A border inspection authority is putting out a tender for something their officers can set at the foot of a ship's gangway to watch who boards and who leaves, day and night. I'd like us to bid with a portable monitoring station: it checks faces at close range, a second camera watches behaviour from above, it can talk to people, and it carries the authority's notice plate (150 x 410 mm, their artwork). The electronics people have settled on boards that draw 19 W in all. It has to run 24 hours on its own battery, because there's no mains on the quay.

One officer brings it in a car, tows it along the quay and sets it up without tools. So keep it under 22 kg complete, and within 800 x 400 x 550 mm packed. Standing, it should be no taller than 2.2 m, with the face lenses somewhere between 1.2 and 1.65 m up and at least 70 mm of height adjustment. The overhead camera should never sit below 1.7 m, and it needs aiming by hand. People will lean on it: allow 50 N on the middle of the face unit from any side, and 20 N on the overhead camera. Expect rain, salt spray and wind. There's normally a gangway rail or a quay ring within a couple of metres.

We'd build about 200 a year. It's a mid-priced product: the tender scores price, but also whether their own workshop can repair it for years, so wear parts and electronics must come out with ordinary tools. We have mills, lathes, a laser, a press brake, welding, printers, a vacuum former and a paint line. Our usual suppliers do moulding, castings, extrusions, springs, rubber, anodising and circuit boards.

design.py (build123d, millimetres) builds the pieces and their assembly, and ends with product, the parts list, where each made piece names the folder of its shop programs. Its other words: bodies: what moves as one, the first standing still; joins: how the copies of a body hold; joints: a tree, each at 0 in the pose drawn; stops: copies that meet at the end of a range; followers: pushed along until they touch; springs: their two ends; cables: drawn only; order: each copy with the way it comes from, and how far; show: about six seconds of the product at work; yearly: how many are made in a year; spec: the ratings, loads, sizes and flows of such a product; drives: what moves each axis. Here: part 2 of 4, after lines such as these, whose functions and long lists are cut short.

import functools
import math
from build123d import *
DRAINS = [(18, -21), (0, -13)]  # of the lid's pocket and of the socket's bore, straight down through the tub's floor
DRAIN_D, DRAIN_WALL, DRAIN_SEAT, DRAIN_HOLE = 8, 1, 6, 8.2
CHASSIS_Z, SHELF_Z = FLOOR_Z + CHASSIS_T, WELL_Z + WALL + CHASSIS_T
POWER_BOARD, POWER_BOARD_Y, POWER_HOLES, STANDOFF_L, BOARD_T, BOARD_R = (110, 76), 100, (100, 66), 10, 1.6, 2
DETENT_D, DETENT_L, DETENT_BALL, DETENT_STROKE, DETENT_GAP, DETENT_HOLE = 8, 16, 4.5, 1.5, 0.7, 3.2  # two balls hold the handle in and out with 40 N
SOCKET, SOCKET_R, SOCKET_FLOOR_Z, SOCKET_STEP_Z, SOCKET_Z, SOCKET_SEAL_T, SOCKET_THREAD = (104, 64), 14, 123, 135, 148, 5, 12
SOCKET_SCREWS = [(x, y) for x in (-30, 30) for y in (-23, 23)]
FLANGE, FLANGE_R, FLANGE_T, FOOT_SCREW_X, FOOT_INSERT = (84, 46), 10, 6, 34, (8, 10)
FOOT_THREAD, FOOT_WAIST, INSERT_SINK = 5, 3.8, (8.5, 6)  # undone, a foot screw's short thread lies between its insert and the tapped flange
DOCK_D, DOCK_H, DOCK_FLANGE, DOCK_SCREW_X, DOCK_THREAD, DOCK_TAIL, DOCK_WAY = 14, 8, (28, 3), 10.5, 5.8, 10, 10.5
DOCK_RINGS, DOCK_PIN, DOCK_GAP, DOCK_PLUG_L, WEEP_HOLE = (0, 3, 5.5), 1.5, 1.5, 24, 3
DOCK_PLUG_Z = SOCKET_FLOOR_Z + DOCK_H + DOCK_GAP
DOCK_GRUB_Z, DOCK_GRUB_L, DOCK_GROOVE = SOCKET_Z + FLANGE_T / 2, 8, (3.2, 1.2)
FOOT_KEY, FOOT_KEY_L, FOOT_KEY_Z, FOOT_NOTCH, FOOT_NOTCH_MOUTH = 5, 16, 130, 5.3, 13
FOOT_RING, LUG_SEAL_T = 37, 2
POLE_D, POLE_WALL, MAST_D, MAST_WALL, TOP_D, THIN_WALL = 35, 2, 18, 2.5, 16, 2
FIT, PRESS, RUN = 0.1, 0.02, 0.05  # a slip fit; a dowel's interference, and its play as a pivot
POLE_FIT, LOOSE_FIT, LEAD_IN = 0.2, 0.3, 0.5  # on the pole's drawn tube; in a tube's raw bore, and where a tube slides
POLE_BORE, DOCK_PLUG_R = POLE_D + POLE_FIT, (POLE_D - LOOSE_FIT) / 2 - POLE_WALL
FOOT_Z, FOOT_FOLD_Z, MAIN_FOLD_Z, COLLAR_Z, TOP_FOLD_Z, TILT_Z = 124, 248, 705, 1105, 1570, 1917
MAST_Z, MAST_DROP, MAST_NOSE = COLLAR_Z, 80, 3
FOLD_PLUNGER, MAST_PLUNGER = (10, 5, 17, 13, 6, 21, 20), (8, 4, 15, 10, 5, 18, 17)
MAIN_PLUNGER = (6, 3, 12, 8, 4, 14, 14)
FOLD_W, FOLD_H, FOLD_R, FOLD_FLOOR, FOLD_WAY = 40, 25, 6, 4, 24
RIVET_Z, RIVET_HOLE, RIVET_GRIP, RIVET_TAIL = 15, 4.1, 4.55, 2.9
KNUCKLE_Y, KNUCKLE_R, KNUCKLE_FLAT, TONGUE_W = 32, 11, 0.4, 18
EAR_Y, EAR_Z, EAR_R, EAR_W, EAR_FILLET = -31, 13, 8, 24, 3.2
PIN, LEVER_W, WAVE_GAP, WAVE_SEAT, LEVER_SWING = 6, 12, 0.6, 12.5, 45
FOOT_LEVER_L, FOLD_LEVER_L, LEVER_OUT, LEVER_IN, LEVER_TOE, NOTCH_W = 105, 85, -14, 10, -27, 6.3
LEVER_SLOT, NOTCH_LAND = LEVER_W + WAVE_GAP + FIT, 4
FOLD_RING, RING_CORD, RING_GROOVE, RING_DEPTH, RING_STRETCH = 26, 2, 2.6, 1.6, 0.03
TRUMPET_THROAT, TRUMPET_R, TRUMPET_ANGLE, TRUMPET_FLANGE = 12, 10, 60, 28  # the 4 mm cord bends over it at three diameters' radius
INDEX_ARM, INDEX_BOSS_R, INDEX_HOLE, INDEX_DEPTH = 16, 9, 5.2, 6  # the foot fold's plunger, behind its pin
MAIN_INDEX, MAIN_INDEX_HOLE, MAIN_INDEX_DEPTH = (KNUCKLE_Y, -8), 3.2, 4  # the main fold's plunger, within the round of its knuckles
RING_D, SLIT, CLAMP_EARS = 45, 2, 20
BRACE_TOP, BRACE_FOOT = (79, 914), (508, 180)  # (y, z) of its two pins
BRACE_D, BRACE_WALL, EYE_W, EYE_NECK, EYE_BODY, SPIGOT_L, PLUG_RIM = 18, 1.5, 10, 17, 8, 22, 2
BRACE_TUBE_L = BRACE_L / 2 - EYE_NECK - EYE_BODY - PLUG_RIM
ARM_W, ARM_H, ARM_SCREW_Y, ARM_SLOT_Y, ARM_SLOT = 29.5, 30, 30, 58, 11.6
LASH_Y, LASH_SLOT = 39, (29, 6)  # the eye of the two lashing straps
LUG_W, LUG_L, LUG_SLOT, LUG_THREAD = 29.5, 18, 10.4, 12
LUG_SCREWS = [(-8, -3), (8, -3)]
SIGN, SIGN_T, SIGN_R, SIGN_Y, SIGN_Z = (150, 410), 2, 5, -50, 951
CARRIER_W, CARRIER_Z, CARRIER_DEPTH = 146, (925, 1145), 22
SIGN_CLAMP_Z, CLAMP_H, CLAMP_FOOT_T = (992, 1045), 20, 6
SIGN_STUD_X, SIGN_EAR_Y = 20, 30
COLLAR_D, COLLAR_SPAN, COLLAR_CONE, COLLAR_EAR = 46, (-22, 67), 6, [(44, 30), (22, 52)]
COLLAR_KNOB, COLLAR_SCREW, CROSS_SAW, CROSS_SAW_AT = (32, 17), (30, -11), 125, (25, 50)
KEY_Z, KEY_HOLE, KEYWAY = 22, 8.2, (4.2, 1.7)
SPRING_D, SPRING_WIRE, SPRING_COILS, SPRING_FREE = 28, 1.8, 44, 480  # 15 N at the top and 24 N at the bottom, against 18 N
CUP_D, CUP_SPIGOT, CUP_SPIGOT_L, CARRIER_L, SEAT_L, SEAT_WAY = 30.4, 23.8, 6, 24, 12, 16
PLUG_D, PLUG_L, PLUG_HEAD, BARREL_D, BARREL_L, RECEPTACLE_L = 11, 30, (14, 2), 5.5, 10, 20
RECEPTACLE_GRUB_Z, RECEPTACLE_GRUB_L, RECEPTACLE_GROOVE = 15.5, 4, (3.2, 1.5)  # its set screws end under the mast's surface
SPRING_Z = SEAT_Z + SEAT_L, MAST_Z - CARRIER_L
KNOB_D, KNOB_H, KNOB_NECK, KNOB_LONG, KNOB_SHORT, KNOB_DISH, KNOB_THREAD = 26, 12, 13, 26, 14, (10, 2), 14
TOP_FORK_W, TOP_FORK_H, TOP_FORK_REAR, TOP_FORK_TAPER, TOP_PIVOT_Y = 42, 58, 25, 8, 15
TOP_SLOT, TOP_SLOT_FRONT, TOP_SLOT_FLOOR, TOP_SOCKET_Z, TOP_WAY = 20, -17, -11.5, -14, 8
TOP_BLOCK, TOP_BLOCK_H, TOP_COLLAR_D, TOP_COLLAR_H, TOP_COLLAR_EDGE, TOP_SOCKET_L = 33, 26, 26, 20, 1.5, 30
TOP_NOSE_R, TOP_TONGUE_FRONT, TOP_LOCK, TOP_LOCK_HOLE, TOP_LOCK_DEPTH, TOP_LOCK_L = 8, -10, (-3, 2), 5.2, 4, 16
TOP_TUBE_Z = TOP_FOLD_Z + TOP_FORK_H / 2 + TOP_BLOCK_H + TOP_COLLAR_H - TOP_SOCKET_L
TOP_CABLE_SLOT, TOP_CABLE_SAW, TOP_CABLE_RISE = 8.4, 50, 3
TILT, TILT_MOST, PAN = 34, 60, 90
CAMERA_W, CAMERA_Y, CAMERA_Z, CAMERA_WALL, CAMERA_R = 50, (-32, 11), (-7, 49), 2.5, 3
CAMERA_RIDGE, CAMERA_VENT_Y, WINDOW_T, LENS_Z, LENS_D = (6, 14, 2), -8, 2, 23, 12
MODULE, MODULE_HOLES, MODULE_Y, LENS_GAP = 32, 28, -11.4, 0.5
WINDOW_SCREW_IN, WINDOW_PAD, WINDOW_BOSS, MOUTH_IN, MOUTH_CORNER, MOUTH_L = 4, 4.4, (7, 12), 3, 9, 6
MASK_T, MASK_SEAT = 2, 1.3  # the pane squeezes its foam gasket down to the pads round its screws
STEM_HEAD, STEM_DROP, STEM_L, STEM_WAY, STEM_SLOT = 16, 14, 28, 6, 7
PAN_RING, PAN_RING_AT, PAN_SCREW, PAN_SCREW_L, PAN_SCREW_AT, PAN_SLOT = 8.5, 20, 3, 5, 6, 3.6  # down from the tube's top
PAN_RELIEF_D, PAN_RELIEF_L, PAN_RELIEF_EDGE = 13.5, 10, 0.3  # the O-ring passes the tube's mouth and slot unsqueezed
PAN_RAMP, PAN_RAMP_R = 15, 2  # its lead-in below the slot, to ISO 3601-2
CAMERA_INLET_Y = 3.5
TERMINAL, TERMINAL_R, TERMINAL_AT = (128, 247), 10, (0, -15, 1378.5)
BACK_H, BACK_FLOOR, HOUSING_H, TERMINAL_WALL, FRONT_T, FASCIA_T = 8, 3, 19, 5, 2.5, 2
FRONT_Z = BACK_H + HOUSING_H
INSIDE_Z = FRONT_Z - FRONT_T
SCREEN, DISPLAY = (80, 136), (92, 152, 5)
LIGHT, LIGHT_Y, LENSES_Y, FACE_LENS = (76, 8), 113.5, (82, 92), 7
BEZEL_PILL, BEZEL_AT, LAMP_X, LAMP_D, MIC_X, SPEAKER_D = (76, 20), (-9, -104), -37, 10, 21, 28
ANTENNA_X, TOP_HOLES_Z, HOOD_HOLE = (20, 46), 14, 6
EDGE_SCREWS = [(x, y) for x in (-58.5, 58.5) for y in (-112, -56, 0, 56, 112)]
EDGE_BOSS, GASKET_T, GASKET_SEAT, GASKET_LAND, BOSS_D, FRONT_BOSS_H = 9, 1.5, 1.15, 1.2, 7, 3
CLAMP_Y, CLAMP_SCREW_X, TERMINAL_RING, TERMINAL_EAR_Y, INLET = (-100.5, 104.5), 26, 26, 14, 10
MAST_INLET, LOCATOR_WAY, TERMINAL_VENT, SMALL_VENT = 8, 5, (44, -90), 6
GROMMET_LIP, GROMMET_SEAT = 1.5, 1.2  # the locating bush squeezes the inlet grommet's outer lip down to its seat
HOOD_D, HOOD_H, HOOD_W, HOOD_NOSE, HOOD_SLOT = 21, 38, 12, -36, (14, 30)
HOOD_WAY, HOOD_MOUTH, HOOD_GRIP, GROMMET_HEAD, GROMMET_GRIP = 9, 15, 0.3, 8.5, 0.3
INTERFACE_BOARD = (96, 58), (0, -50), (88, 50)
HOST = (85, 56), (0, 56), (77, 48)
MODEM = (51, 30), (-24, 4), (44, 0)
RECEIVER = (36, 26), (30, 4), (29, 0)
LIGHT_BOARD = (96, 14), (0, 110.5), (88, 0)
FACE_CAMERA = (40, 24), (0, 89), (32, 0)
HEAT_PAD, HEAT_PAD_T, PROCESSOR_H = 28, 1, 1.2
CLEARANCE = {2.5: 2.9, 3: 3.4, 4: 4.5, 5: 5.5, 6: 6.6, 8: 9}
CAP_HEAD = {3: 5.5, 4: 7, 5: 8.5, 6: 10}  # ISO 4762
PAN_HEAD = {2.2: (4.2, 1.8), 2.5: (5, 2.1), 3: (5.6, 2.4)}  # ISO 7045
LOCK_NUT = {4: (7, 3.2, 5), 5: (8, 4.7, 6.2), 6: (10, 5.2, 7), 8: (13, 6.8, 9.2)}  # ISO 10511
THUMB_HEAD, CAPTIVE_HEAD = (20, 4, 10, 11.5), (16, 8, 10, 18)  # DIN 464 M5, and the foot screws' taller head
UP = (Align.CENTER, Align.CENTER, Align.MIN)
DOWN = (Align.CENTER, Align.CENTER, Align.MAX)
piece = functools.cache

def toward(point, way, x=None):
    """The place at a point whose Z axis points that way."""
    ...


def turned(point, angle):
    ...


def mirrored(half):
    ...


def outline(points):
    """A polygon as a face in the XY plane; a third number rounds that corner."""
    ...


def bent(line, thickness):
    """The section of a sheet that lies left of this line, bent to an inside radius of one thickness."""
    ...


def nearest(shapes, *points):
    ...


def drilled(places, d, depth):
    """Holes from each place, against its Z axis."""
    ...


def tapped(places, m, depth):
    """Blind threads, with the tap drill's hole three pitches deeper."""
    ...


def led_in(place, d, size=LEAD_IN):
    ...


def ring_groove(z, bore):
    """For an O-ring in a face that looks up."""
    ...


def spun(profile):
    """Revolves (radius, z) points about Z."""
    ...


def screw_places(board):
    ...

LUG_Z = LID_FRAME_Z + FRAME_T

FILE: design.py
def bare_board(size, pitch, screw):
    with BuildPart() as board:
        with BuildSketch():
            RectangleRounded(*size, BOARD_R)
            with Locations(*screw_places((size, (0, 0), pitch))):
                Circle(screw / 2 + 0.1, mode=Mode.SUBTRACT)
        extrude(amount=BOARD_T)
    return board.part


@piece
def make_power_board():
    return bare_board(POWER_BOARD, POWER_HOLES, 3)


# ---------------------------------------------------------------- foot of the pole
FOOT_KEY_SEAT = toward((0, SOCKET[1] / 2, FOOT_KEY_Z - SHELF_Z), (0, 1, 0))


@piece
def make_pole_socket():
    """Its mouth stands above the floor of the lid's pocket. One drain breaks out of its front and empties the pocket; the other
    empties the bore, below the dock's pads."""
    top, step, floor = (z - SHELF_Z for z in (SOCKET_Z, SOCKET_STEP_Z, SOCKET_FLOOR_Z))
    with BuildPart() as socket:
        with BuildSketch():
            RectangleRounded(*SOCKET, SOCKET_R)
        extrude(amount=step)
        with BuildSketch():
            RectangleRounded(*FLANGE, FLANGE_R)
        extrude(amount=top)
        drilled([(0, 0, top)], POLE_D + LOOSE_FIT, top - floor)
        led_in((0, 0, top), POLE_D + LOOSE_FIT)
        ring_groove(top, FOOT_RING)
        drilled([(0, 0, floor)], DOCK_WAY, floor)
        drilled([(x, y, top) for x, y in DRAINS], DRAIN_D - 2 * DRAIN_WALL, top)
        drilled([toward((x, y, 0), (0, 0, -1)) for x, y in DRAINS], DRAIN_HOLE, DRAIN_SEAT)
        drilled([FOOT_KEY_SEAT], FOOT_KEY - PRESS, SOCKET[1] / 2)
        tapped([(s * DOCK_SCREW_X, 0, floor) for s in (-1, 1)], 3, DOCK_THREAD)
        inserts = [(s * FOOT_SCREW_X, 0, top) for s in (-1, 1)]
        drilled(inserts, *INSERT_SINK)
        tapped(inserts, FOOT_INSERT[0], INSERT_SINK[1] + SOCKET_THREAD)
        tapped([toward((x, y, 0), (0, 0, -1)) for x, y in SOCKET_SCREWS], 5, SOCKET_THREAD)
    return socket.part


@piece
def make_socket_seal():
    with BuildPart() as seal:
        with BuildSketch():
            RectangleRounded(SOCKET[0] - 2, SOCKET[1] - 2, SOCKET_R)
            RectangleRounded(FLANGE[0] + 1, FLANGE[1] + 1, FLANGE_R + 0.5, mode=Mode.SUBTRACT)
        extrude(amount=SOCKET_SEAL_T)
    return seal.part


FLANGE_THREADS = [Pos(s * FOOT_SCREW_X, 0, FLANGE_T) for s in (-1, 1)]
FLANGE_GRUBS = [toward((0, s * FLANGE[1] / 2, DOCK_GRUB_Z - SOCKET_Z), (0, s, 0)) for s in (-1, 1)]


@piece
def make_foot_flange():
    """Tapped, so that the foot screws stay in it; two set screws in its edge hold the dock's plug."""
    with BuildPart() as flange:
        with BuildSketch():
            RectangleRounded(*FLANGE, FLANGE_R)
            Circle(POLE_BORE / 2, mode=Mode.SUBTRACT)
        extrude(amount=FLANGE_T)
        drilled(FLANGE_THREADS, 5, FLANGE_T)
        drilled(FLANGE_GRUBS, 3, FLANGE[1] / 2)
    return flange.part


@piece
def make_tube(d, wall, length):
    with BuildPart() as tube:
        Cylinder(d / 2, length, align=UP)
        Hole(d / 2 - wall)
    return tube.part


def rivet_holes(heights):
    return [toward((s * POLE_D / 2, 0, z), (s, 0, 0)) for z in heights for s in (-1, 1)]


def pole_tube(length, rivets):
    with BuildPart() as tube:
        add(make_tube(POLE_D, POLE_WALL, length))
        drilled(rivet_holes(rivets), RIVET_HOLE, 2 * POLE_WALL)
    return tube.part


RIVET_IN = RIVET_Z - FOLD_FLOOR
FOOT_TUBE = (L := FOOT_FOLD_Z - FOLD_FLOOR - FOOT_Z), [L - RIVET_IN]  # length, and heights of the rivets
LOWER_TUBE = (L := MAIN_FOLD_Z - FOOT_FOLD_Z - 2 * FOLD_FLOOR), [RIVET_IN, L - RIVET_IN]
UPPER_TUBE = COLLAR_Z - MAIN_FOLD_Z - FOLD_FLOOR, [RIVET_IN]
WEEP = toward((0, POLE_D / 2, DOCK_PLUG_Z + DOCK_PLUG_L + WEEP_HOLE / 2 - FOOT_Z), (0, 1, 0))  # drains the pole above the potted plug
FOOT_NOTCH_END = FOOT_KEY_Z - FOOT_Z + 1
GRUB_WAYS = [toward((0, s * POLE_D / 2, DOCK_GRUB_Z - FOOT_Z), (0, s, 0)) for s in (-1, 1)]


@piece
def make_foot_tube():
    with BuildPart() as tube:
        add(pole_tube(*FOOT_TUBE))
        chamfer(tube.faces().sort_by(Axis.Z)[0].outer_wire().edges(), 1)
        drilled([WEEP], WEEP_HOLE, 2 * POLE_WALL)
        drilled(GRUB_WAYS, CLEARANCE[3], 2 * POLE_WALL)
        with BuildSketch(Plane.XZ):  # finds the socket's key from 20 degrees off, and lets the pole in one way only
            SlotCenterToCenter(2 * FOOT_NOTCH_END, FOOT_NOTCH, rotation=90)
            add(outline([(-FOOT_NOTCH_MOUTH / 2, 0), (FOOT_NOTCH_MOUTH / 2, 0), (0, FOOT_NOTCH_MOUTH / 2)]))
        extrude(amount=-POLE_D, mode=Mode.SUBTRACT)
    return tube.part


@piece
def make_lower_tube():
    return pole_tube(*LOWER_TUBE)


@piece
def make_upper_tube():
    return pole_tube(*UPPER_TUBE)


# ---------------------------------------------------------------- fold joints
INDEX_HOLES = [(KNUCKLE_Y + INDEX_ARM, 0), (KNUCKLE_Y, INDEX_ARM)]


def fold_half(way, foot=False):
    """The half below (way -1, with the outer knuckles) or above (+1, with the tongue) the parting face.
    At the foot, a plunger in the right knuckle locks the tongue upright and folded; at the main fold, one close to the hinge pin locks it upright."""
    half, nose = FOLD_W / 2, KNUCKLE_Y - KNUCKLE_R + KNUCKLE_FLAT
    rear, index = KNUCKLE_Y + KNUCKLE_R, KNUCKLE_Y + INDEX_ARM
    tail = index + INDEX_BOSS_R
    with BuildPart() as block:
        with BuildSketch():
            add(outline([(-half, half), (-half, -half, FOLD_R), (half, -half, FOLD_R), (half, half)]))
        extrude(amount=way * FOLD_H)
        with BuildSketch(Plane.YZ):
            with Locations((KNUCKLE_Y, 0)):
                Circle(KNUCKLE_R)
            with Locations((nose, 0)):
                Rectangle(2, FOLD_H, align=(Align.MAX, Align.CENTER), mode=Mode.SUBTRACT)
            add(outline([(half, 0), (half, way * FOLD_H), (KNUCKLE_Y, way * FOLD_H, 8), (rear, way * 12, 8), (rear, 0)]))
            if foot and way > 0:  # the heel, which lands on the whole height of the other half at a right angle
                drop = half - KNUCKLE_Y
                add(outline([(KNUCKLE_Y - 6, 0), (KNUCKLE_Y - 6, drop + 3), (KNUCKLE_Y, drop), (tail, drop, 2), (tail, INDEX_BOSS_R, 8), (rear - 2, FOLD_H, 8), (half, FOLD_H), (half, 0)]))
        extrude(amount=half if way < 0 else TONGUE_W / 2, both=True)
        if foot and way < 0:
            with BuildSketch(Plane.YZ):
                add(outline([(KNUCKLE_Y, KNUCKLE_R), (tail, INDEX_BOSS_R, 8), (tail, -INDEX_BOSS_R, 8), (rear - 2, -FOLD_H, 8), (half, -FOLD_H), (half, 0), (KNUCKLE_Y, 0)]))
            extrude(amount=half)
            drilled([toward((half, index, 0), (1, 0, 0))], FOLD_PLUNGER[0], half)
        if foot and way > 0:
            drilled([toward((TONGUE_W / 2, y, z), (1, 0, 0)) for y, z in INDEX_HOLES], INDEX_HOLE, INDEX_DEPTH)
        if not foot:
            x, d, depth = (half, MAIN_PLUNGER[0], half) if way < 0 else (TONGUE_W / 2, MAIN_INDEX_HOLE, MAIN_INDEX_DEPTH)
            drilled([toward((x, *MAIN_INDEX), (1, 0, 0))], d, depth)
        if way < 0:
            with Locations((0, half, 0)):
                Box(TONGUE_W + 2 * FIT, FOLD_W, 2 * FOLD_H, align=(Align.CENTER, Align.MIN, Align.CENTER), mode=Mode.SUBTRACT)
        with BuildSketch(Plane.YZ) as ear:
            with Locations((EAR_Y, way * EAR_Z)):
                Circle(EAR_R)
                Rectangle(-EAR_Y - half, 2 * EAR_R, align=(Align.MIN, Align.CENTER))
            with Locations((-half, way * FOLD_H / 2)):
                Rectangle(1, FOLD_H, align=(Align.MIN, Align.CENTER))
            fillet(nearest(ear.vertices(), *((-half, way * EAR_Z + s * EAR_R) for s in (-1, 1))), EAR_FILLET)
        extrude(amount=EAR_W / 2, both=True)
        with Locations((0, -half, 0)):
            Box(LEVER_SLOT, FOLD_W, 2 * FOLD_H, align=(Align.CENTER, Align.MAX, Align.CENTER), mode=Mode.SUBTRACT)
        mouth = toward((0, 0, way * FOLD_H), (0, 0, way))
        drilled([mouth], POLE_BORE, FOLD_H - FOLD_FLOOR)
        drilled([mouth], FOLD_WAY, FOLD_H)
        led_in(mouth, POLE_BORE)
        drilled([toward((half, KNUCKLE_Y, 0), (1, 0, 0))], PIN - PRESS if way < 0 else PIN + RUN, FOLD_W)
        drilled([toward((half, EAR_Y, way * EAR_Z), (1, 0, 0))], PIN - PRESS, FOLD_W)
        drilled([toward((half, 0, way * RIVET_Z), (1, 0, 0))], RIVET_HOLE, FOLD_W)
        if way < 0:
            ring_groove(0, FOLD_RING)
    return block.part


@piece
def make_lever_half():
    return fold_half(-1)


@piece
def make_foot_lever_half():
    return fold_half(-1, foot=True)


@piece
def make_catch_half():
    return fold_half(1)


@piece
def make_foot_catch_half():
    return fold_half(1, foot=True)


@piece
def make_fold_bush():
    """On the floor of a fold half's socket, its trumpet toward the parting face; the cord's plugs pass its throat."""
    throat, seat, flange, end = TRUMPET_THROAT / 2, (FOLD_WAY - POLE_FIT) / 2, TRUMPET_FLANGE / 2, 2 * FIT - FOLD_FLOOR
    waist = end + TRUMPET_R * math.sin(math.radians(TRUMPET_ANGLE))
    top = waist + 1.5
    with BuildPart() as bush:
        with BuildSketch(Plane.XZ):
            with BuildLine():
                flare = CenterArc((throat + TRUMPET_R, waist), TRUMPET_R, 180, TRUMPET_ANGLE)
                lead = TangentArc(flare @ 0, (throat + 1.5, top), tangent=(0, 1))
                Polyline(lead @ 1, (throat + 3, top), (flange, 1.5), (flange, 0), (seat, 0), (seat, end), flare @ 1)
            make_face()
        revolve(axis=Axis.Z)
    return bush.part


def lever(length, toe):
    """About its pivot. The notch's ramp draws the catch pin down against the O-ring, onto a land that runs round the pivot,
    so that no load opens it; the heel stops the lever when it is open."""
    reach = -EAR_Y - FOLD_W / 2
    heel, heel_end = turned((reach, 0), -LEVER_SWING), turned((reach, -5), -LEVER_SWING)
    tip = [(LEVER_IN, length - 8, 4), (-8, length, 8), (LEVER_TOE, length, 4), (LEVER_TOE, length - 14, 4), (LEVER_OUT, length - 28, 12)] if toe else [(LEVER_IN, length, 3), (LEVER_OUT, length, 3)]
    catch = 2 * EAR_Z + (PIN - NOTCH_W) / 2 + FIT
    with BuildPart() as body:
        with BuildSketch(Plane.YZ):
            add(outline([heel_end, heel, (heel[0], 42, 12), (LEVER_IN, 52, 12), *tip, (LEVER_OUT, heel_end[1], 12)]))
            SlotArc(Edge.make_circle(catch, start_angle=55, end_angle=90 - 0.3), NOTCH_W, mode=Mode.SUBTRACT)
            with Locations(Rot(0, 0, -NOTCH_LAND) * Pos(0, catch)):
                Rectangle(reach, NOTCH_W, align=(Align.MIN, Align.CENTER), mode=Mode.SUBTRACT)
            Circle((PIN + RUN) / 2, mode=Mode.SUBTRACT)
        extrude(amount=LEVER_W / 2, both=True)
    return body.part


@piece
def make_foot_lever():
    return lever(FOOT_LEVER_L, toe=True)


@piece
def make_fold_lever():
    return lever(FOLD_LEVER_L, toe=False)


# ---------------------------------------------------------------- collars, sign and brace
def ring_with_ears(sketch, d, width, y):
    """A ring's outside and the ears behind it, blended for the cutter."""
    Circle(d / 2)
    Rectangle(width, y, align=(Align.CENTER, Align.MIN))
    root = math.sqrt(d * d - width * width) / 2
    fillet(nearest(sketch.vertices(), (-width / 2, root), (width / 2, root)), 6.5)


def slit(length):
    Box(SLIT, length, 4 * length, align=(Align.CENTER, Align.MIN, Align.CENTER), mode=Mode.SUBTRACT)


def clamp_screw(y, z, m, width=CLAMP_EARS):
    """Clear through the left ear, tapped in the right one."""
    mouth = toward((-width / 2, y, z), (-1, 0, 0))
    drilled([mouth], CLEARANCE[m], width / 2)
    drilled([mouth], m, width)


def tube_clamp(bore, ring, ear_y, m, foot_y, screw_x, stem, inlet=0):
    """A slit ring on a foot."""
    edge, back = screw_x + 8, foot_y + CLAMP_FOOT_T
    with BuildPart() as clamp:
        with BuildSketch() as plan:
            ring_with_ears(plan, ring, CLAMP_EARS, ear_y + m / 2 + 3)
            add(outline([(-edge, foot_y, 1), (edge, foot_y, 1), (edge, back, 1), (stem, back, 4.5), (stem, 0), (-stem, 0), (-stem, back, 4.5), (-edge, back, 1)]))
            if stem < ring / 2:
                root = math.sqrt(ring * ring / 4 - stem * stem)
                fillet(nearest(plan.vertices(), (-stem, -root), (stem, -root)), 4.5)
        extrude(amount=CLAMP_H / 2, both=True)
        Hole(bore / 2)
        for s in (-1, 1):
            led_in(toward((0, 0, s * CLAMP_H / 2), (0, 0, s)), bore)
        slit(2 * ring)
        clamp_screw(ear_y, 0, m)
        drilled([toward((s * screw_x, foot_y, 0), (0, -1, 0)) for s in (-1, 1)], CLEARANCE[4], CLAMP_FOOT_T)
        if inlet:
            drilled([toward((0, foot_y, 0), (0, -1, 0))], inlet, -foot_y)
    return clamp.part


@piece
def make_sign_clamp():
    return tube_clamp(POLE_BORE, RING_D, SIGN_EAR_Y, 5, SIGN_Y + SIGN_T, SIGN_STUD_X, 7)


@piece
def make_terminal_clamp():
    return tube_clamp(MAST_D + FIT, TERMINAL_RING, TERMINAL_EAR_Y, 6, TERMINAL_AT[1], CLAMP_SCREW_X, TERMINAL_RING / 2, INLET)


@piece
def make_sign():
    with BuildPart() as sign:
        with BuildSketch():
            RectangleRounded(*SIGN, SIGN_R)
        extrude(amount=SIGN_T)
    return sign.part


@piece
def make_sign_carrier():
    x, height = CARRIER_W / 2, CARRIER_Z[1] - CARRIER_Z[0]
    with BuildPart() as carrier:
        extrude(bent([(-x, CARRIER_DEPTH), (-x, 0), (x, 0), (x, CARRIER_DEPTH)], SIGN_T), height)
        fillet(carrier.edges().filter_by(Axis.X).group_by(Axis.Y)[-1], SIGN_R)
        drilled([toward((s * SIGN_STUD_X, 0, z - CARRIER_Z[0]), (0, -1, 0)) for s in (-1, 1) for z in SIGN_CLAMP_Z], 4, SIGN_T)
    return carrier.part


@piece
def make_brace_collar():
    """Its slit and ears lie opposite the arm, behind the sign, so that clamping leaves the fork as wide as it was."""
    pivot, reach = -BRACE_TOP[0], BRACE_TOP[0] + ARM_H / 2
    root = -math.sqrt(RING_D**2 - ARM_W**2) / 2
    with BuildPart() as collar:
        with BuildSketch() as plan:
            ring_with_ears(plan, RING_D, CLAMP_EARS, ARM_SCREW_Y + 5.5)
            Rectangle(ARM_W, reach, align=(Align.CENTER, Align.MAX))
            fillet(nearest(plan.vertices(), (-ARM_W / 2, root), (ARM_W / 2, root)), 6.5)
            with Locations((0, -reach)):
                SlotOverall(2 * (reach - ARM_SLOT_Y), ARM_SLOT, rotation=90, mode=Mode.SUBTRACT)
        extrude(amount=ARM_H / 2, both=True)
        with BuildSketch(Plane.YZ):
            with Locations((pivot, 0)):
                Rectangle(ARM_H, 2 * ARM_H, align=(Align.MAX, Align.CENTER))
                Circle(ARM_H / 2, mode=Mode.SUBTRACT)
            with Locations((-LASH_Y, 0)):
                SlotOverall(*LASH_SLOT)
        extrude(amount=ARM_W, both=True, mode=Mode.SUBTRACT)
        Hole(POLE_BORE / 2)
        for s in (-1, 1):
            led_in(toward((0, 0, s * ARM_H / 2), (0, 0, s)), POLE_BORE)
        slit(RING_D)
        clamp_screw(ARM_SCREW_Y, 0, 5)
        drilled([toward((ARM_W / 2, pivot, 0), (1, 0, 0))], PIN + FIT, ARM_W)
    return collar.part


SPIGOT_D = BRACE_D - 2 * BRACE_WALL - LOOSE_FIT
EYE_SHOULDER = -EYE_NECK - EYE_BODY


def spigot(shoulder, way):
    """The end that is bonded into a brace tube, from its tip to the tube's outside."""
    tip = shoulder + way * SPIGOT_L
    return [(0, tip), (SPIGOT_D / 2 - LEAD_IN, tip), (SPIGOT_D / 2, tip - way * LEAD_IN), (SPIGOT_D / 2, shoulder), (BRACE_D / 2, shoulder)]


@piece
def make_brace_eye():
    with BuildPart() as eye:
        spun([*spigot(EYE_SHOULDER, -1), (BRACE_D / 2, 0), (0, 0)])
        with BuildSketch(Plane.XZ):
            Circle(BRACE_D / 2)
            Rectangle(BRACE_D, BRACE_D, align=(Align.MIN, Align.MIN), mode=Mode.INTERSECT)
        revolve(axis=Axis.Z)
        with Locations(*((s * (EYE_W + BRACE_D) / 2, 0, -EYE_NECK) for s in (-1, 1))):
            Box(BRACE_D, 2 * BRACE_D, 2 * EYE_NECK, align=UP, mode=Mode.SUBTRACT)
        drilled([toward((EYE_W / 2, 0, 0), (1, 0, 0))], PIN + FIT, EYE_W)
    return eye.part


@piece
def make_brace_tube():
    return make_tube(BRACE_D, BRACE_WALL, BRACE_TUBE_L)


@piece
def make_brace_plug():  # the brace unscrews here, to go into the case
    with BuildPart() as plug:
        spun([*spigot(PLUG_RIM, 1), (BRACE_D / 2, 0), (0, 0)])
        Hole(8 / 2)
    return plug.part


@piece
def make_brace_lug():
    """About the middle of its foot on the lid's frame."""
    pin = BRACE_FOOT[1] - LUG_Z
    with BuildPart() as lug:
        with BuildSketch(Plane.YZ):
            Rectangle(LUG_L, pin, align=(Align.CENTER, Align.MIN))
            with Locations((0, pin)):
                Circle(LUG_L / 2)
                Circle((PIN + FIT) / 2, mode=Mode.SUBTRACT)
        extrude(amount=LUG_W / 2, both=True)
        with Locations((0, 0, pin - BRACE_D / 2)):
            Box(LUG_SLOT, LUG_L, BRACE_D, align=UP, mode=Mode.SUBTRACT)
        tapped([toward((x, y, 0), (0, 0, -1)) for x, y in LUG_SCREWS], 5, LUG_THREAD)
    return lug.part


COLLAR_CREST = COLLAR_EAR[1][1]


@piece
def make_mast_collar():
    """About the top of the upper tube. A screw clamps it on the tube, and a knob closes the sleeve on the mast."""
    low, ((rear, knee), (root, crest)) = COLLAR_SPAN[0], COLLAR_EAR
    with BuildPart() as collar:
        with BuildSketch(Plane.XY.offset(low)) as plan:
            ring_with_ears(plan, COLLAR_D, CLAMP_EARS, rear)
        extrude(amount=crest - low)
        extrude(Plane.YZ * outline([(rear, knee), (rear, crest), (root + 2, crest)]), COLLAR_D, both=True, mode=Mode.SUBTRACT)
        Hole(POLE_BORE / 2)
        for z, way in ((low, -1), (crest, 1)):
            led_in(toward((0, 0, z), (0, 0, way)), POLE_BORE)
        slit(rear)
        with Locations(*((s * CROSS_SAW_AT[0], CROSS_SAW_AT[1], 0) for s in (-1, 1))):  # sawn from both sides, so that each clamp closes by itself
            Cylinder(CROSS_SAW / 2, SLIT, align=UP, mode=Mode.SUBTRACT)
        clamp_screw(*COLLAR_KNOB, 6)
        clamp_screw(*COLLAR_SCREW, 5)
        drilled([toward((COLLAR_D / 2, 0, KEY_Z), (1, 0, 0))], MAST_PLUNGER[0], COLLAR_D / 2)
    return collar.part


SHANK_R = (POLE_BORE - FIT) / 2
SLEEVE_SHANK = [(SHANK_R - LEAD_IN, 0), (SHANK_R, LEAD_IN), (SHANK_R, COLLAR_CREST), (COLLAR_D / 2, COLLAR_CREST)]
SLEEVE_CONE = [(COLLAR_D / 2 - COLLAR_CONE, COLLAR_SPAN[1]), (COLLAR_D / 2, COLLAR_SPAN[1] - COLLAR_CONE / math.tan(math.radians(30)))]


@piece
def make_mast_sleeve():
    """The mast's guide. It stands on the upper tube, and its head is the collar's cone."""
    with BuildPart() as sleeve:
        spun([(0, 0), *SLEEVE_SHANK, *SLEEVE_CONE[::-1], (0, COLLAR_SPAN[1])])
        Hole(MAST_D / 2 + FIT / 2)
        led_in((0, 0, COLLAR_SPAN[1]), MAST_D + FIT)
        slit(COLLAR_D)
        drilled([toward((SHANK_R, 0, KEY_Z), (1, 0, 0))], KEY_HOLE, SHANK_R)
    return sleeve.part


def spring_cup(length):
    """Slides in the upper tube under z = 0; its spigot centres the spring."""
    r, spigot, tip = CUP_D / 2, CUP_SPIGOT / 2, -length - CUP_SPIGOT_L
    spun([(0, 0), (r, 0, 1), (r, -length), (spigot, -length), (spigot, tip, 1), (0, tip)])

@piece
def make_plug_carrier():
    """Too wide for the sleeve, it waits under it with the plug on the mast's axis while the mast is out."""
    with BuildPart() as carrier:
        spring_cup(CARRIER_L)
        Hole(PLUG_D / 2 + FIT)
        drilled([(0, 0, 0)], PLUG_HEAD[0] + 2 * FIT, PLUG_HEAD[1])
    return carrier.part


@piece
def make_spring_seat():
    """Stands on the tails of the tube's rivets."""
    with BuildPart() as seat:
        spring_cup(SEAT_L)
        Hole(SEAT_WAY / 2)
        fillet([e for e in seat.edges().filter_by(GeomType.CIRCLE) if math.isclose(e.radius, SEAT_WAY / 2)], 1.5)
    return seat.part


@piece
def make_mast_spring():
    return make_tube(SPRING_D, SPRING_WIRE, SPRING_Z[1] - SPRING_Z[0])


def knob_profile(neck):
    top = neck + KNOB_H
    return [(0, top), (KNOB_D / 2 - 2, top), (KNOB_D / 2, top - 2), (KNOB_D / 2, neck + 1), (KNOB_D / 2 - 1, neck), (KNOB_NECK / 2, neck), (KNOB_NECK / 2, LEAD_IN), (KNOB_NECK / 2 - LEAD_IN, 0), (0, 0)]


def knob(neck):
    with BuildPart() as body:
        spun(knob_profile(neck))
        drilled([(0, 0, neck + KNOB_H)], *KNOB_DISH)
        tapped([Rot(180, 0, 0)], 6, KNOB_THREAD)
    return body.part


@piece
def make_long_knob():
    return knob(KNOB_LONG)


@piece
def make_short_knob():
    return knob(KNOB_SHORT)


# ---------------------------------------------------------------- mast and top fold
MAST_L = TOP_FOLD_Z + TOP_SOCKET_Z - MAST_Z
MAST_END = [(MAST_D / 2 - KEYWAY[1], 0), (MAST_D / 2, MAST_NOSE)]  # pushes the plunger back as the mast goes in
MAST_INLET_Z = TERMINAL_AT[2] + CLAMP_Y[0] - MAST_Z
TERMINAL_TOP = TERMINAL_AT[2] + TERMINAL[1] / 2
MAST_WINDOW = [TERMINAL_TOP + z - MAST_Z for z in HOOD_SLOT]
MAST_WEEP = toward((0, MAST_D / 2, RECEPTACLE_L + WEEP_HOLE / 2), (0, 1, 0))  # drains the mast into the sleeve's slit
MAST_GRUBS = [toward((0, s * MAST_D / 2, RECEPTACLE_GRUB_Z), (0, s, 0)) for s in (-1, 1)]


@piece
def make_mast():
    with BuildPart() as mast:
        spun([(0, 0), *MAST_END, (MAST_D / 2, MAST_L), (0, MAST_L)])
        Hole(MAST_D / 2 - MAST_WALL)
        with BuildSketch(Plane.YZ.offset(MAST_D / 2 - KEYWAY[1])):  # its ends are the mast's two stops
            with Locations((0, KEY_Z + MAST_DROP / 2)):
                SlotCenterToCenter(MAST_DROP, KEYWAY[0], rotation=90)
        extrude(amount=MAST_WALL, mode=Mode.SUBTRACT)
        with BuildSketch(Plane.XZ):  # cable ways
            with Locations((0, MAST_INLET_Z)):
                Circle(MAST_INLET / 2)
            with Locations((0, sum(MAST_WINDOW) / 2)):
                SlotCenterToCenter(MAST_WINDOW[1] - MAST_WINDOW[0], HOOD_HOLE, rotation=90)
        extrude(amount=MAST_D, mode=Mode.SUBTRACT)
        drilled([MAST_WEEP], WEEP_HOLE, 2 * MAST_WALL)
        drilled(MAST_GRUBS, 3, 2 * MAST_WALL)
    return mast.part


LOCATOR_BODY = -TERMINAL_AT[1] - MAST_D / 2 - GROMMET_SEAT
LOCATOR_L = LOCATOR_BODY + MAST_WALL
LOCATOR_PROFILE = [((MAST_INLET - FIT) / 2 - LEAD_IN, LOCATOR_L), ((MAST_INLET - FIT) / 2, LOCATOR_L - LEAD_IN), ((MAST_INLET - FIT) / 2, LOCATOR_BODY), ((INLET - FIT) / 2, LOCATOR_BODY), ((INLET - FIT) / 2, 0)]


@piece
def make_locating_bush():
    """A hollow dowel through the lower clamp into the mast. The supply lead runs through it, and with its knobs eased the terminal can neither drop nor turn."""
    with BuildPart() as bush:
        spun([(0, LOCATOR_L), *LOCATOR_PROFILE, (0, 0)])
        Hole(LOCATOR_WAY / 2)
    return bush.part


TOP_STOP_Y = 2 * TOP_PIVOT_Y - TOP_BLOCK / 2
TOP_GRUB_Z = (TOP_SOCKET_Z - TOP_FORK_H / 2) / 2


@piece
def make_top_fork():
    x, z, taper = TOP_FORK_W / 2, TOP_FORK_H / 2, TOP_FORK_TAPER
    corner = TOP_FORK_REAR - TOP_PIVOT_Y
    with BuildPart() as fork:
        side = [(-x, z), (-x, taper - z), (taper - x, -z), (TOP_FORK_REAR, -z, corner), (TOP_FORK_REAR, z, corner)]
        extrude(Plane.YZ * outline(side), x, both=True)
        extrude(Plane.XZ * outline(mirrored([(x - taper, -z), (x, taper - z), (x, z)])), TOP_FORK_W, both=True, mode=Mode.INTERSECT)
        extrude(outline([(-x, -x, 4), (x, -x, 4), (x, TOP_FORK_REAR), (-x, TOP_FORK_REAR)]), z, both=True, mode=Mode.INTERSECT)
        half = TOP_SLOT / 2
        extrude(Plane.XY.offset(TOP_SLOT_FLOOR) * outline([(-half, TOP_SLOT_FRONT, 5.5), (half, TOP_SLOT_FRONT, 5.5), (half, TOP_FORK_W), (-half, TOP_FORK_W)]), TOP_FORK_H, mode=Mode.SUBTRACT)
        with Locations((0, TOP_STOP_Y, 0)):  # the folded tongue rests here
            Box(TOP_SLOT, TOP_FORK_W, TOP_FORK_H, align=(Align.CENTER, Align.MIN, Align.CENTER), mode=Mode.SUBTRACT)
        mouth = toward((0, 0, -z), (0, 0, -1))
        drilled([mouth], MAST_D + FIT, z + TOP_SOCKET_Z)
        drilled([mouth], TOP_WAY, z)
        led_in(mouth, MAST_D + FIT)
        drilled([toward((x, TOP_PIVOT_Y, 0), (1, 0, 0))], PIN - PRESS, TOP_FORK_W)
        drilled([toward((-x, *TOP_LOCK), (-1, 0, 0))], 5, x)
        drilled([toward((0, TOP_STOP_Y, TOP_GRUB_Z), (0, 1, 0))], 4, TOP_STOP_Y)
    return fork.part


KNUCKLE_TOP = TOP_FORK_H / 2 + TOP_BLOCK_H + TOP_COLLAR_H
KNUCKLE_GRUB_Z = KNUCKLE_TOP - TOP_COLLAR_H / 2


@piece
def make_top_knuckle():
    seat, rear, x = TOP_FORK_H / 2, TOP_BLOCK / 2, TOP_SLOT / 2 - FIT
    with BuildPart() as knuckle:
        with BuildSketch(Plane.YZ) as side:
            add(outline([(TOP_TONGUE_FRONT, seat), (TOP_TONGUE_FRONT, -TOP_NOSE_R, 3), (TOP_PIVOT_Y, -TOP_NOSE_R), (rear, 0), (rear, seat)]))
            with Locations((TOP_PIVOT_Y, 0)):
                Circle(TOP_NOSE_R)
            fillet(nearest(side.vertices(), (rear, TOP_NOSE_R)), 5.5)
        extrude(amount=x, both=True)
        with BuildSketch(Plane.YZ):  # the cable's slot: folded, the cable lies round the nose at three diameters' radius
            hub, roof, under = TOP_PIVOT_Y - TOP_NOSE_R, TOP_CABLE_RISE + TOP_CABLE_SAW / 2, -TOP_NOSE_R - 1
            add(outline([(-TOP_BLOCK, under), (TOP_PIVOT_Y, under), (TOP_PIVOT_Y, 0), (hub, 0), (hub, roof, TOP_CABLE_SAW / 2), (-TOP_BLOCK, roof)]))
            with Locations((TOP_PIVOT_Y, 0)):
                Circle(TOP_NOSE_R, mode=Mode.SUBTRACT)
        extrude(amount=TOP_CABLE_SLOT / 2, both=True, mode=Mode.SUBTRACT)
        with BuildSketch(Plane.XY.offset(seat)):
            RectangleRounded(TOP_BLOCK, TOP_BLOCK, 4)
        extrude(amount=TOP_BLOCK_H)
        with Locations((0, 0, KNUCKLE_TOP)):
            Cylinder(TOP_COLLAR_D / 2, TOP_COLLAR_H, align=DOWN)
        chamfer(knuckle.edges().group_by(Axis.Z)[-1], TOP_COLLAR_EDGE)
        drilled([(0, 0, KNUCKLE_TOP)], TOP_D + FIT, TOP_SOCKET_L)
        led_in((0, 0, KNUCKLE_TOP), TOP_D + FIT)
        Hole(TOP_WAY / 2)
        drilled([toward((x, TOP_PIVOT_Y, 0), (1, 0, 0))], PIN + RUN, TOP_SLOT)
        drilled([toward((x, TOP_PIVOT_Y, 0), (1, 0, 0))], WAVE_SEAT, WAVE_GAP - FIT)
        drilled([toward((-x, *TOP_LOCK), (-1, 0, 0))], TOP_LOCK_HOLE, TOP_LOCK_DEPTH)
        drilled([toward((0, TOP_COLLAR_D / 2, KNUCKLE_GRUB_Z), (0, 1, 0))], 4, TOP_COLLAR_D / 2)
    return knuckle.part


TOP_TUBE_L, TOP_BORE = TILT_Z - STEM_DROP - TOP_TUBE_Z, TOP_D - 2 * THIN_WALL
PAN_RAMP_Z = TOP_TUBE_L - PAN_RELIEF_L - (PAN_RELIEF_D - TOP_BORE) / 2 / math.tan(math.radians(PAN_RAMP))
TOP_MOUTH = [(PAN_RELIEF_D / 2 + PAN_RELIEF_EDGE, TOP_TUBE_L), (PAN_RELIEF_D / 2, TOP_TUBE_L - PAN_RELIEF_EDGE), (PAN_RELIEF_D / 2, TOP_TUBE_L - PAN_RELIEF_L),
             (TOP_BORE / 2, PAN_RAMP_Z, PAN_RAMP_R), (TOP_BORE / 2, PAN_RAMP_Z - LEAD_IN)]


@piece
def make_top_tube():
    with BuildPart() as tube:
        add(make_tube(TOP_D, THIN_WALL, TOP_TUBE_L))
        revolve(Plane.XZ * outline([(0, TOP_TUBE_L), *TOP_MOUTH, (0, PAN_RAMP_Z - LEAD_IN)]), Axis.Z, mode=Mode.SUBTRACT)
        with Locations((0, -PAN_SCREW / 2, TOP_TUBE_L - PAN_SCREW_AT)):  # half a turn for the pan screw
            Box(TOP_D, TOP_D, PAN_SLOT, align=(Align.CENTER, Align.MIN, Align.CENTER), mode=Mode.SUBTRACT)
    return tube.part


STEM_D, STEM_STEP_D, STEM_STEP_Z, STEM_BAR = TOP_BORE - LOOSE_FIT, PAN_RELIEF_D - LOOSE_FIT, -STEM_DROP - PAN_RELIEF_L, 20
GROOVE_D, GROOVE_Z = TOP_BORE - 2 * RING_DEPTH, [-STEM_DROP - PAN_RING_AT + s * RING_GROOVE / 2 for s in (-1, 1)]
STEM_PROFILE = [(0, -STEM_DROP - STEM_L), (STEM_D / 2 - LEAD_IN, -STEM_DROP - STEM_L), (STEM_D / 2, LEAD_IN - STEM_DROP - STEM_L),
                (STEM_D / 2, STEM_STEP_Z), (STEM_STEP_D / 2, STEM_STEP_Z + (STEM_STEP_D - STEM_D) / 2), (STEM_STEP_D / 2, -STEM_DROP),
                (STEM_BAR / 2, -STEM_DROP), (STEM_BAR / 2, STEM_HEAD / 2), (0, STEM_HEAD / 2)]
STEM_SLOT_Z, PAN_SCREW_Z = -9, -STEM_DROP - PAN_SCREW_AT


@piece
def make_pan_stem():
    """Its O-ring keeps the pan by friction; its step runs in the tube's relief. A screw in the tube's slot keeps it in, and ends the pan."""
    with BuildPart() as stem:
        spun(STEM_PROFILE)
        with BuildSketch(Plane.YZ):
            Circle(STEM_HEAD / 2)
            Rectangle(STEM_HEAD, STEM_DROP + STEM_L, align=(Align.CENTER, Align.MAX))
        extrude(amount=STEM_HEAD / 2, both=True, mode=Mode.INTERSECT)
        with BuildSketch(Plane.XY.offset(GROOVE_Z[0])):
            Circle(STEM_D)
            Circle(GROOVE_D / 2, mode=Mode.SUBTRACT)
        extrude(amount=RING_GROOVE, mode=Mode.SUBTRACT)
        with Locations((0, 0, STEM_SLOT_Z)):
            Box(STEM_SLOT, STEM_BAR, STEM_BAR, align=UP, mode=Mode.SUBTRACT)
        Hole(STEM_WAY / 2)
        drilled([toward((STEM_HEAD / 2, 0, 0), (1, 0, 0))], 4, STEM_HEAD)
        drilled([toward((0, STEM_STEP_D / 2, PAN_SCREW_Z), (0, 1, 0))], PAN_SCREW, STEM_STEP_D / 2)
    return stem.part


# ---------------------------------------------------------------- top camera
CAMERA_MID = sum(CAMERA_Z) / 2
WINDOW = CAMERA_W - 3, CAMERA_Z[1] - CAMERA_Z[0] - 4.6
WINDOW_Z = CAMERA_MID + 0.8
TILT_SEAT_X = STEM_HEAD / 2 + 7
CAMERA_FLOOR = 11
MODULE_SCREWS = [(s * MODULE_HOLES / 2, LENS_Z + t * MODULE_HOLES / 2) for s in (-1, 1) for t in (-1, 1)]
WINDOW_SCREWS = [(s * (WINDOW[0] / 2 - WINDOW_SCREW_IN), t * (WINDOW[1] / 2 - WINDOW_SCREW_IN)) for s in (-1, 1) for t in (-1, 1)]
PANE = toward((0, CAMERA_Y[0] + WINDOW_T, WINDOW_Z), (0, -1, 0), (1, 0, 0))  # the middle of its inner face


@piece
def make_camera_housing():
    """Sealed and painted. The pane is screwed down on four pads, outside the land that its gasket seals on."""
    (front, rear), (low, high), wall, r = CAMERA_Y, CAMERA_Z, CAMERA_WALL, STEM_HEAD / 2
    ramp = lambda y, lift=0: (y, (r + lift + y * math.cos(math.radians(TILT_MOST))) / math.sin(math.radians(TILT_MOST)))
    with BuildPart() as housing:
        with BuildSketch(Plane.XZ.offset(-rear)):
            with Locations((0, CAMERA_MID)):
                RectangleRounded(CAMERA_W, high - low, CAMERA_R)
        extrude(amount=rear - front)
        with BuildSketch(Plane.YZ):
            with Locations((rear - 1, high + CAMERA_RIDGE[2])):
                RectangleRounded(CAMERA_RIDGE[0], CAMERA_RIDGE[1], 2, align=(Align.MIN, Align.MAX))
        extrude(amount=CAMERA_W / 2 - CAMERA_R, both=True)
        room = [(front + MOUTH_L, low + 5), ramp(front + 8, wall), (-2, CAMERA_FLOOR), (rear - wall, CAMERA_FLOOR), (rear - wall, high - wall), (front + MOUTH_L, high - wall)]
        extrude(Plane.YZ * outline(room), CAMERA_W / 2 - wall, both=True, mode=Mode.SUBTRACT)
        with BuildSketch(Plane(PANE)):
            with Locations(*WINDOW_SCREWS):
                Rectangle(WINDOW_BOSS[0], WINDOW_BOSS[0])
        extrude(amount=-WINDOW_BOSS[1])
        with BuildSketch(Plane(PANE).offset(-MASK_SEAT)):
            RectangleRounded(WINDOW[0] + 0.4, WINDOW[1] + 0.4, CAMERA_R - 1)
        extrude(amount=MASK_SEAT + WINDOW_T, mode=Mode.SUBTRACT)
        with BuildSketch(Plane(PANE)) as mouth:
            Rectangle(WINDOW[0] - 2 * MOUTH_IN, WINDOW[1] - 2 * MOUTH_IN)
            chamfer(mouth.vertices(), MOUTH_CORNER)
        extrude(amount=WINDOW_T - MOUTH_L, mode=Mode.SUBTRACT)
        with Locations(*(PANE * Pos(x, y) for x, y in WINDOW_SCREWS)):
            Cylinder(WINDOW_PAD / 2, MASK_SEAT, align=DOWN)
        drilled([PANE * Pos(x, y) for x, y in WINDOW_SCREWS], 1.7, WINDOW_BOSS[1] - wall)
        with BuildSketch(Plane.XZ.offset(-MODULE_Y)):
            with Locations(*MODULE_SCREWS):
                Circle(3)
        extrude(amount=MODULE_Y - rear + 1)
        drilled([toward((x, MODULE_Y, z), (0, -1, 0)) for x, z in MODULE_SCREWS], 1.7, 7)
        with BuildSketch(Plane.YZ):  # the stem's room; its two flanks end the tilt
            add(outline([(r, low - 1), (r, r + 0.3), (-1, r + 0.3), ramp(-4), ramp(front)]))
        extrude(amount=r + 0.05, both=True, mode=Mode.SUBTRACT)
        drilled([(0, CAMERA_INLET_Y, CAMERA_FLOOR)], HOOD_HOLE, 2 * wall)
        for s in (-1, 1):
            mouth = toward((s * CAMERA_W / 2, 0, 0), (s, 0, 0))
            drilled([mouth], 9.6, CAMERA_W / 2 - TILT_SEAT_X)
            drilled([mouth], 4.3, CAMERA_W / 2)
        drilled([(0, CAMERA_VENT_Y, high)], SMALL_VENT, wall)
    return housing.part


@piece
def make_camera_window():
    with BuildPart() as window:
        with BuildSketch():
            RectangleRounded(*WINDOW, CAMERA_R - 1)
            with Locations(*WINDOW_SCREWS):
                Circle(CLEARANCE[2.5] / 2, mode=Mode.SUBTRACT)
        extrude(amount=WINDOW_T)
    return window.part


@piece
def make_camera_gasket():
    """It seals the clear pane, and is the camera's dark face round the lens."""
    with BuildPart() as gasket:
        with BuildSketch():
            RectangleRounded(*WINDOW, CAMERA_R - 1)
            with Locations(*WINDOW_SCREWS):
                Circle(WINDOW_PAD / 2 + FIT, mode=Mode.SUBTRACT)
            with Locations((0, LENS_Z - WINDOW_Z)):
                Circle(LENS_D / 2, mode=Mode.SUBTRACT)
        extrude(amount=MASK_T)
    return gasket.part


# ---------------------------------------------------------------- terminal
CLAMP_SCREWS = [(s * CLAMP_SCREW_X, y) for y in CLAMP_Y for s in (-1, 1)]
BACK_BOSSES = [p for board in (INTERFACE_BOARD, HOST, MODEM, RECEIVER) for p in screw_places(board)]
FRONT_BOSSES = screw_places(LIGHT_BOARD) + screw_places(FACE_CAMERA)
BOARD_THREAD, EDGE_THREAD, EDGE_SEAT, BACK_EDGE = 4.3, 9, (6, 3.2), 1
PEDESTAL_Z = BACK_H - PROCESSOR_H - HEAT_PAD_T + 0.2


@piece
def terminal_room():
    """The inside of housing, gasket and back, round the edge screws."""
    x, y = TERMINAL[0] / 2 - TERMINAL_WALL, TERMINAL[1] / 2 - TERMINAL_WALL
    inner, reach = EDGE_SCREWS[-1][0] - EDGE_BOSS / 2, EDGE_BOSS / 2 + 1
    rows = sorted({p[1] for p in EDGE_SCREWS})
    half = [(inner, -y, 3.5), (inner, rows[0] + reach, 3), (x, rows[0] + reach + 5, 3.5)]
    for row in rows[1:-1]:
        half += [(x, row - reach - 4, 3.5), (inner, row - reach + 1, 3), (inner, row + reach - 1, 3), (x, row + reach + 4, 3.5)]
    half += [(x, rows[-1] - reach - 5, 3.5), (inner, rows[-1] - reach, 3), (inner, y, 3.5)]
    return outline(half + [(-p[0], *p[1:]) for p in reversed(half)])


@piece
def make_terminal_housing():
    with BuildPart() as housing:
        with BuildSketch(Plane.XY.offset(BACK_H)):
            RectangleRounded(*TERMINAL, TERMINAL_R)
        extrude(amount=HOUSING_H)
        extrude(Plane.XY.offset(BACK_H) * terminal_room(), HOUSING_H - FRONT_T, mode=Mode.SUBTRACT)
        with Locations(*((x, y, INSIDE_Z) for x, y in FRONT_BOSSES)):
            Cylinder(BOSS_D / 2 - 0.5, FRONT_BOSS_H, align=DOWN)
        with BuildSketch(Plane.XY.offset(FRONT_Z)):
            RectangleRounded(SCREEN[0] + 1, SCREEN[1] + 1, 2.2)
            with Locations((0, LIGHT_Y - 0.5)):
                SlotOverall(LIGHT[0] - 2, LIGHT[1] - 1)
            with Locations(*((0, y) for y in LENSES_Y)):
                Circle(FACE_LENS / 2 + 0.2)
            for x, d in ((0, SPEAKER_D - 4), (LAMP_X, LAMP_D + 0.2), (MIC_X, 6.1)):
                with Locations((x, BEZEL_AT[1])):
                    Circle(d / 2) if x else SlotOverall(d, BEZEL_PILL[1] - 3)
        extrude(amount=-FRONT_T, mode=Mode.SUBTRACT)
        drilled([(x, y, FRONT_Z) for x, y in FRONT_BOSSES], 2.5, FRONT_T + FRONT_BOSS_H)
        tapped([toward((x, y, BACK_H), (0, 0, -1)) for x, y in EDGE_SCREWS], 3, EDGE_THREAD)
        drilled([toward((x, TERMINAL[1] / 2, TOP_HOLES_Z), (0, 1, 0)) for x in (0, *ANTENNA_X)], HOOD_HOLE, TERMINAL_WALL)
    return housing.part


@piece
def make_terminal_back():
    with BuildPart() as back:
        with BuildSketch():
            RectangleRounded(*TERMINAL, TERMINAL_R)
        extrude(amount=BACK_H)
        chamfer(back.edges().group_by(Axis.Z)[0], BACK_EDGE)
        with BuildSketch(Plane.XY.offset(BACK_H)):
            RectangleRounded(TERMINAL[0] - 2 * GASKET_LAND, TERMINAL[1] - 2 * GASKET_LAND, TERMINAL_R - GASKET_LAND)
        extrude(amount=-GASKET_SEAT, mode=Mode.SUBTRACT)
        extrude(Plane.XY.offset(BACK_FLOOR) * terminal_room(), BACK_H, mode=Mode.SUBTRACT)
        with Locations(*((x, y, BACK_FLOOR) for x, y in BACK_BOSSES + CLAMP_SCREWS)):
            Cylinder(BOSS_D / 2, BACK_H - BACK_FLOOR, align=UP)
        with BuildSketch(Plane.XY.offset(BACK_FLOOR)):  # takes the processor's heat
            with Locations(HOST[1]):
                RectangleRounded(HEAT_PAD + 2, HEAT_PAD + 2, 3)
        extrude(amount=PEDESTAL_Z - BACK_FLOOR)
        tapped([(x, y, BACK_H) for x, y in BACK_BOSSES], 2.5, BOARD_THREAD)
        drilled([(x, y, BACK_H) for x, y in CLAMP_SCREWS], 4, BACK_H)
        drilled([(x, y, BACK_H) for x, y in EDGE_SCREWS], CLEARANCE[3], BACK_H)
        drilled([toward((x, y, 0), (0, 0, -1)) for x, y in EDGE_SCREWS], *EDGE_SEAT)
        drilled([(0, CLAMP_Y[0], BACK_H)], MAST_INLET, BACK_H)
        drilled([(*TERMINAL_VENT, BACK_H)], SMALL_VENT, BACK_H)
    return back.part


@piece
def make_terminal_gasket():
    land = GASKET_LAND + 0.2
    with BuildPart() as gasket:
        with BuildSketch():
            RectangleRounded(TERMINAL[0] - 2 * land, TERMINAL[1] - 2 * land, TERMINAL_R - land)
            add(terminal_room(), mode=Mode.SUBTRACT)
            with Locations(*EDGE_SCREWS):
                Circle(CLEARANCE[3] / 2, mode=Mode.SUBTRACT)
        extrude(amount=GASKET_T)
    return gasket.part


@piece
def make_fascia():
    with BuildPart() as fascia:
        with BuildSketch():
            RectangleRounded(*TERMINAL, TERMINAL_R)
            RectangleRounded(SCREEN[0] + 0.4, SCREEN[1] + 0.4, 2.2, mode=Mode.SUBTRACT)
            with Locations((0, LIGHT_Y)):
                SlotOverall(LIGHT[0] + 2.4, LIGHT[1] + 2.4, mode=Mode.SUBTRACT)
            with Locations(*((0, y) for y in LENSES_Y)):
                Circle(FACE_LENS / 2 + 0.2, mode=Mode.SUBTRACT)
            with Locations(BEZEL_AT):
                SlotOverall(BEZEL_PILL[0] + 0.4, BEZEL_PILL[1] + 0.4, mode=Mode.SUBTRACT)
        extrude(amount=FASCIA_T)
    return fascia.part


@piece
def make_light_diffuser():
    with BuildPart() as diffuser:
        with BuildSketch():
            SlotOverall(LIGHT[0] + 2, LIGHT[1] + 2)
        extrude(amount=FASCIA_T)
    return diffuser.part


BEZEL_T = 2.5


@piece
def make_speaker_bezel():
    with BuildPart() as bezel:
        with BuildSketch():
            with Locations((BEZEL_AT[0], 0)):
                SlotOverall(*BEZEL_PILL)
        extrude(amount=BEZEL_T)
        chamfer(bezel.edges().group_by(Axis.Z)[-1], LEAD_IN)
        with BuildSketch():
            with GridLocations(3.2, 3.2, 6, 4):
                Circle(0.9)
            with Locations((MIC_X, 0)):
                Circle(0.9)
            with Locations((LAMP_X, 0)):
                Circle(LAMP_D / 2 + 0.15)
        extrude(amount=BEZEL_T, mode=Mode.SUBTRACT)
    return bezel.part


@piece
def make_cable_hood():
    """About the mast's axis at the terminal's top: it leads the camera cable into the mast.
    Its two thin jaws spring round the mast from the front, and the outlet grommet keeps it from turning."""
    root = -HOOD_D / 2 + 4
    with BuildPart() as hood:
        Cylinder(HOOD_D / 2, HOOD_H, align=UP)
        extrude(Plane.YZ * outline([(root, 0), (HOOD_NOSE, 0), (HOOD_NOSE, 7, 4), (-19, 19, 20), (root - 5, HOOD_H - 2), (root, HOOD_H - 2)]), HOOD_W / 2, both=True)
        way = [(0, 0), (HOOD_NOSE + 2, 0), (HOOD_NOSE + 2, 6), (-17.4, 17.8), (root - 3.5, HOOD_H - 5), (0, HOOD_H - 5)]
        extrude(Plane.YZ * outline(way), HOOD_WAY / 2, both=True, mode=Mode.SUBTRACT)
        Hole((MAST_D - HOOD_GRIP) / 2)
        tip = math.sqrt((MAST_D - HOOD_GRIP) ** 2 - HOOD_MOUTH**2)
        extrude(outline([(0, 0), *mirrored([(HOOD_MOUTH, tip), (HOOD_MOUTH, HOOD_D)])]), HOOD_H, mode=Mode.SUBTRACT)  # the jaws' mouth
    return hood.part


@piece
def make_interface_board():
    return bare_board(INTERFACE_BOARD[0], INTERFACE_BOARD[2], 2.5)


@piece
def make_light_board():
    return bare_board(LIGHT_BOARD[0], LIGHT_BOARD[2], 2.5)


# ---------------------------------------------------------------- bought parts
def shank(m, length):
    spun([(0, 0), (m / 2, 0), (m / 2, 0.12 * m - length), (0.38 * m, -length), (0, -length)])


def hexagon(across, z0, z1, mode=Mode.ADD):
    extrude(Plane.XY.offset(z0) * outline([turned((across / math.sqrt(3), 0), 60 * k) for k in range(6)]), z1 - z0, mode=mode)


@piece
def make_cap_screw(m, length):
    with BuildPart() as screw:
        spun([(0, 0), (CAP_HEAD[m] / 2, 0), (CAP_HEAD[m] / 2, m, m / 10), (0, m)])
        hexagon(m - 1 if m > 3 else 2.5, m / 2, m, Mode.SUBTRACT)
        shank(m, length)
    return screw.part


@piece
def make_button_screw(m, length):
    with BuildPart() as screw:
        spun([(0, 0), (0.95 * m, 0), (0.95 * m, 0.1 * m), (0.75 * m, 0.42 * m, 0.5 * m), (0.39 * m, 0.55 * m), (0, 0.55 * m)])
        hexagon(0.6 * m, 0.2 * m, m, Mode.SUBTRACT)
        shank(m, length)
    return screw.part


@piece
def make_pan_screw(m, length):
    d, h = PAN_HEAD[m]
    with BuildPart() as screw:
        spun([(0, 0), (d / 2, 0), (d / 2, h, h / 2), (0, h)])
        with Locations((0, 0, h)), PolarLocations(0, 2, angular_range=180):
            Box(d / 2, m / 5, h / 2, align=DOWN, mode=Mode.SUBTRACT)
        shank(m, length)
    return screw.part


@piece
def make_sunk_screw(m, length):
    with BuildPart() as screw:
        spun([(0, 0), (1.06 * m, 0), (m / 2, -0.56 * m), (0, -0.56 * m)])
        shank(m, length)
        hexagon(0.6 * m, -0.4 * m, 0, Mode.SUBTRACT)
    return screw.part


@piece
def make_hex_bolt(m, length):
    with BuildPart() as bolt:
        hexagon(LOCK_NUT[m][0], 0, 0.66 * m)
        shank(m, length)
    return bolt.part


@piece
def make_set_screw(m, length):
    with BuildPart() as screw:
        shank(m, length)
        hexagon(m / 2, -m / 2, 0, Mode.SUBTRACT)
    return screw.part


@piece
def make_plunger_body(size):
    m, pin, length, across, height, _, _ = size
    with BuildPart() as body:
        spun([(0, 0), (m / 2, 0), (m / 2, 0.6 - length), (m / 2 - 0.6, -length), (0, -length)])
        hexagon(across, 0, height)
        Hole(pin / 2 + 0.03)
    return body.part


def make_plunger(size):
    _, pin, length, _, height, knob_d, knob_h = size
    tip, low, edge, r = -length - pin, height + 0.3, 0.08 * pin, knob_d / 2
    grip = [(0.62 * r, low), (0.62 * r, low + 0.35 * knob_h, 4), (r, low + 0.6 * knob_h, 2), (r, low + 0.8 * knob_h, 2), (0.5 * r, low + knob_h, 4), (0, low + knob_h)]
    return make_turned((0, tip), (pin / 2 - edge, tip), (pin / 2, tip + edge), (pin / 2, low), *grip)


@piece
def make_detent_body():
    """A ball plunger's sleeve, under z = 0; its spring is left out"""
    with BuildPart() as body:
        add(make_rod(DETENT_D, DETENT_L, down=True))
        drilled([(0, 0, 0)], DETENT_BALL + FIT, 0.6 * DETENT_L)
        with Locations((0, 0, -DETENT_L)):
            Box(DETENT_D, 1.2, 1.5, align=UP, mode=Mode.SUBTRACT)
    return body.part


@piece
def make_detent_ball():
    with BuildPart() as ball:
        Sphere(DETENT_BALL / 2)
    return ball.part


def make_blind_rivet():
    """ISO 15977, as set, with what is left of its mandrel."""
    head = [(0, 0.5), (1.2, 0.5), (1.2, 1.7), (3, 1.3, 2), (4.2, 0.6), (4.2, 0), (2, 0)]
    return make_turned(*head, *((r, z - RIVET_GRIP) for r, z in ((2, 0), (RIVET_TAIL, -0.8), (RIVET_TAIL, -2), (2.1, -4), (1.8, -5.6), (0, -5.6))))


def knurled_head(d, disc, neck, top):
    with BuildPart() as head:
        with Locations((0, 0, top)):
            Cylinder(d / 2, disc, align=DOWN)
        chamfer(head.edges().filter_by(GeomType.CIRCLE), LEAD_IN)
        with Locations((0, 0, top)), PolarLocations(d / 2, 30):
            Box(0.7, 0.7, disc, rotation=(0, 0, 45), align=DOWN, mode=Mode.SUBTRACT)
        Cylinder(neck / 2, top, align=UP)
    return head.part


@piece
def make_thumb_screw(length):
    with BuildPart() as screw:
        add(knurled_head(*THUMB_HEAD))
        shank(5, length)
    return screw.part
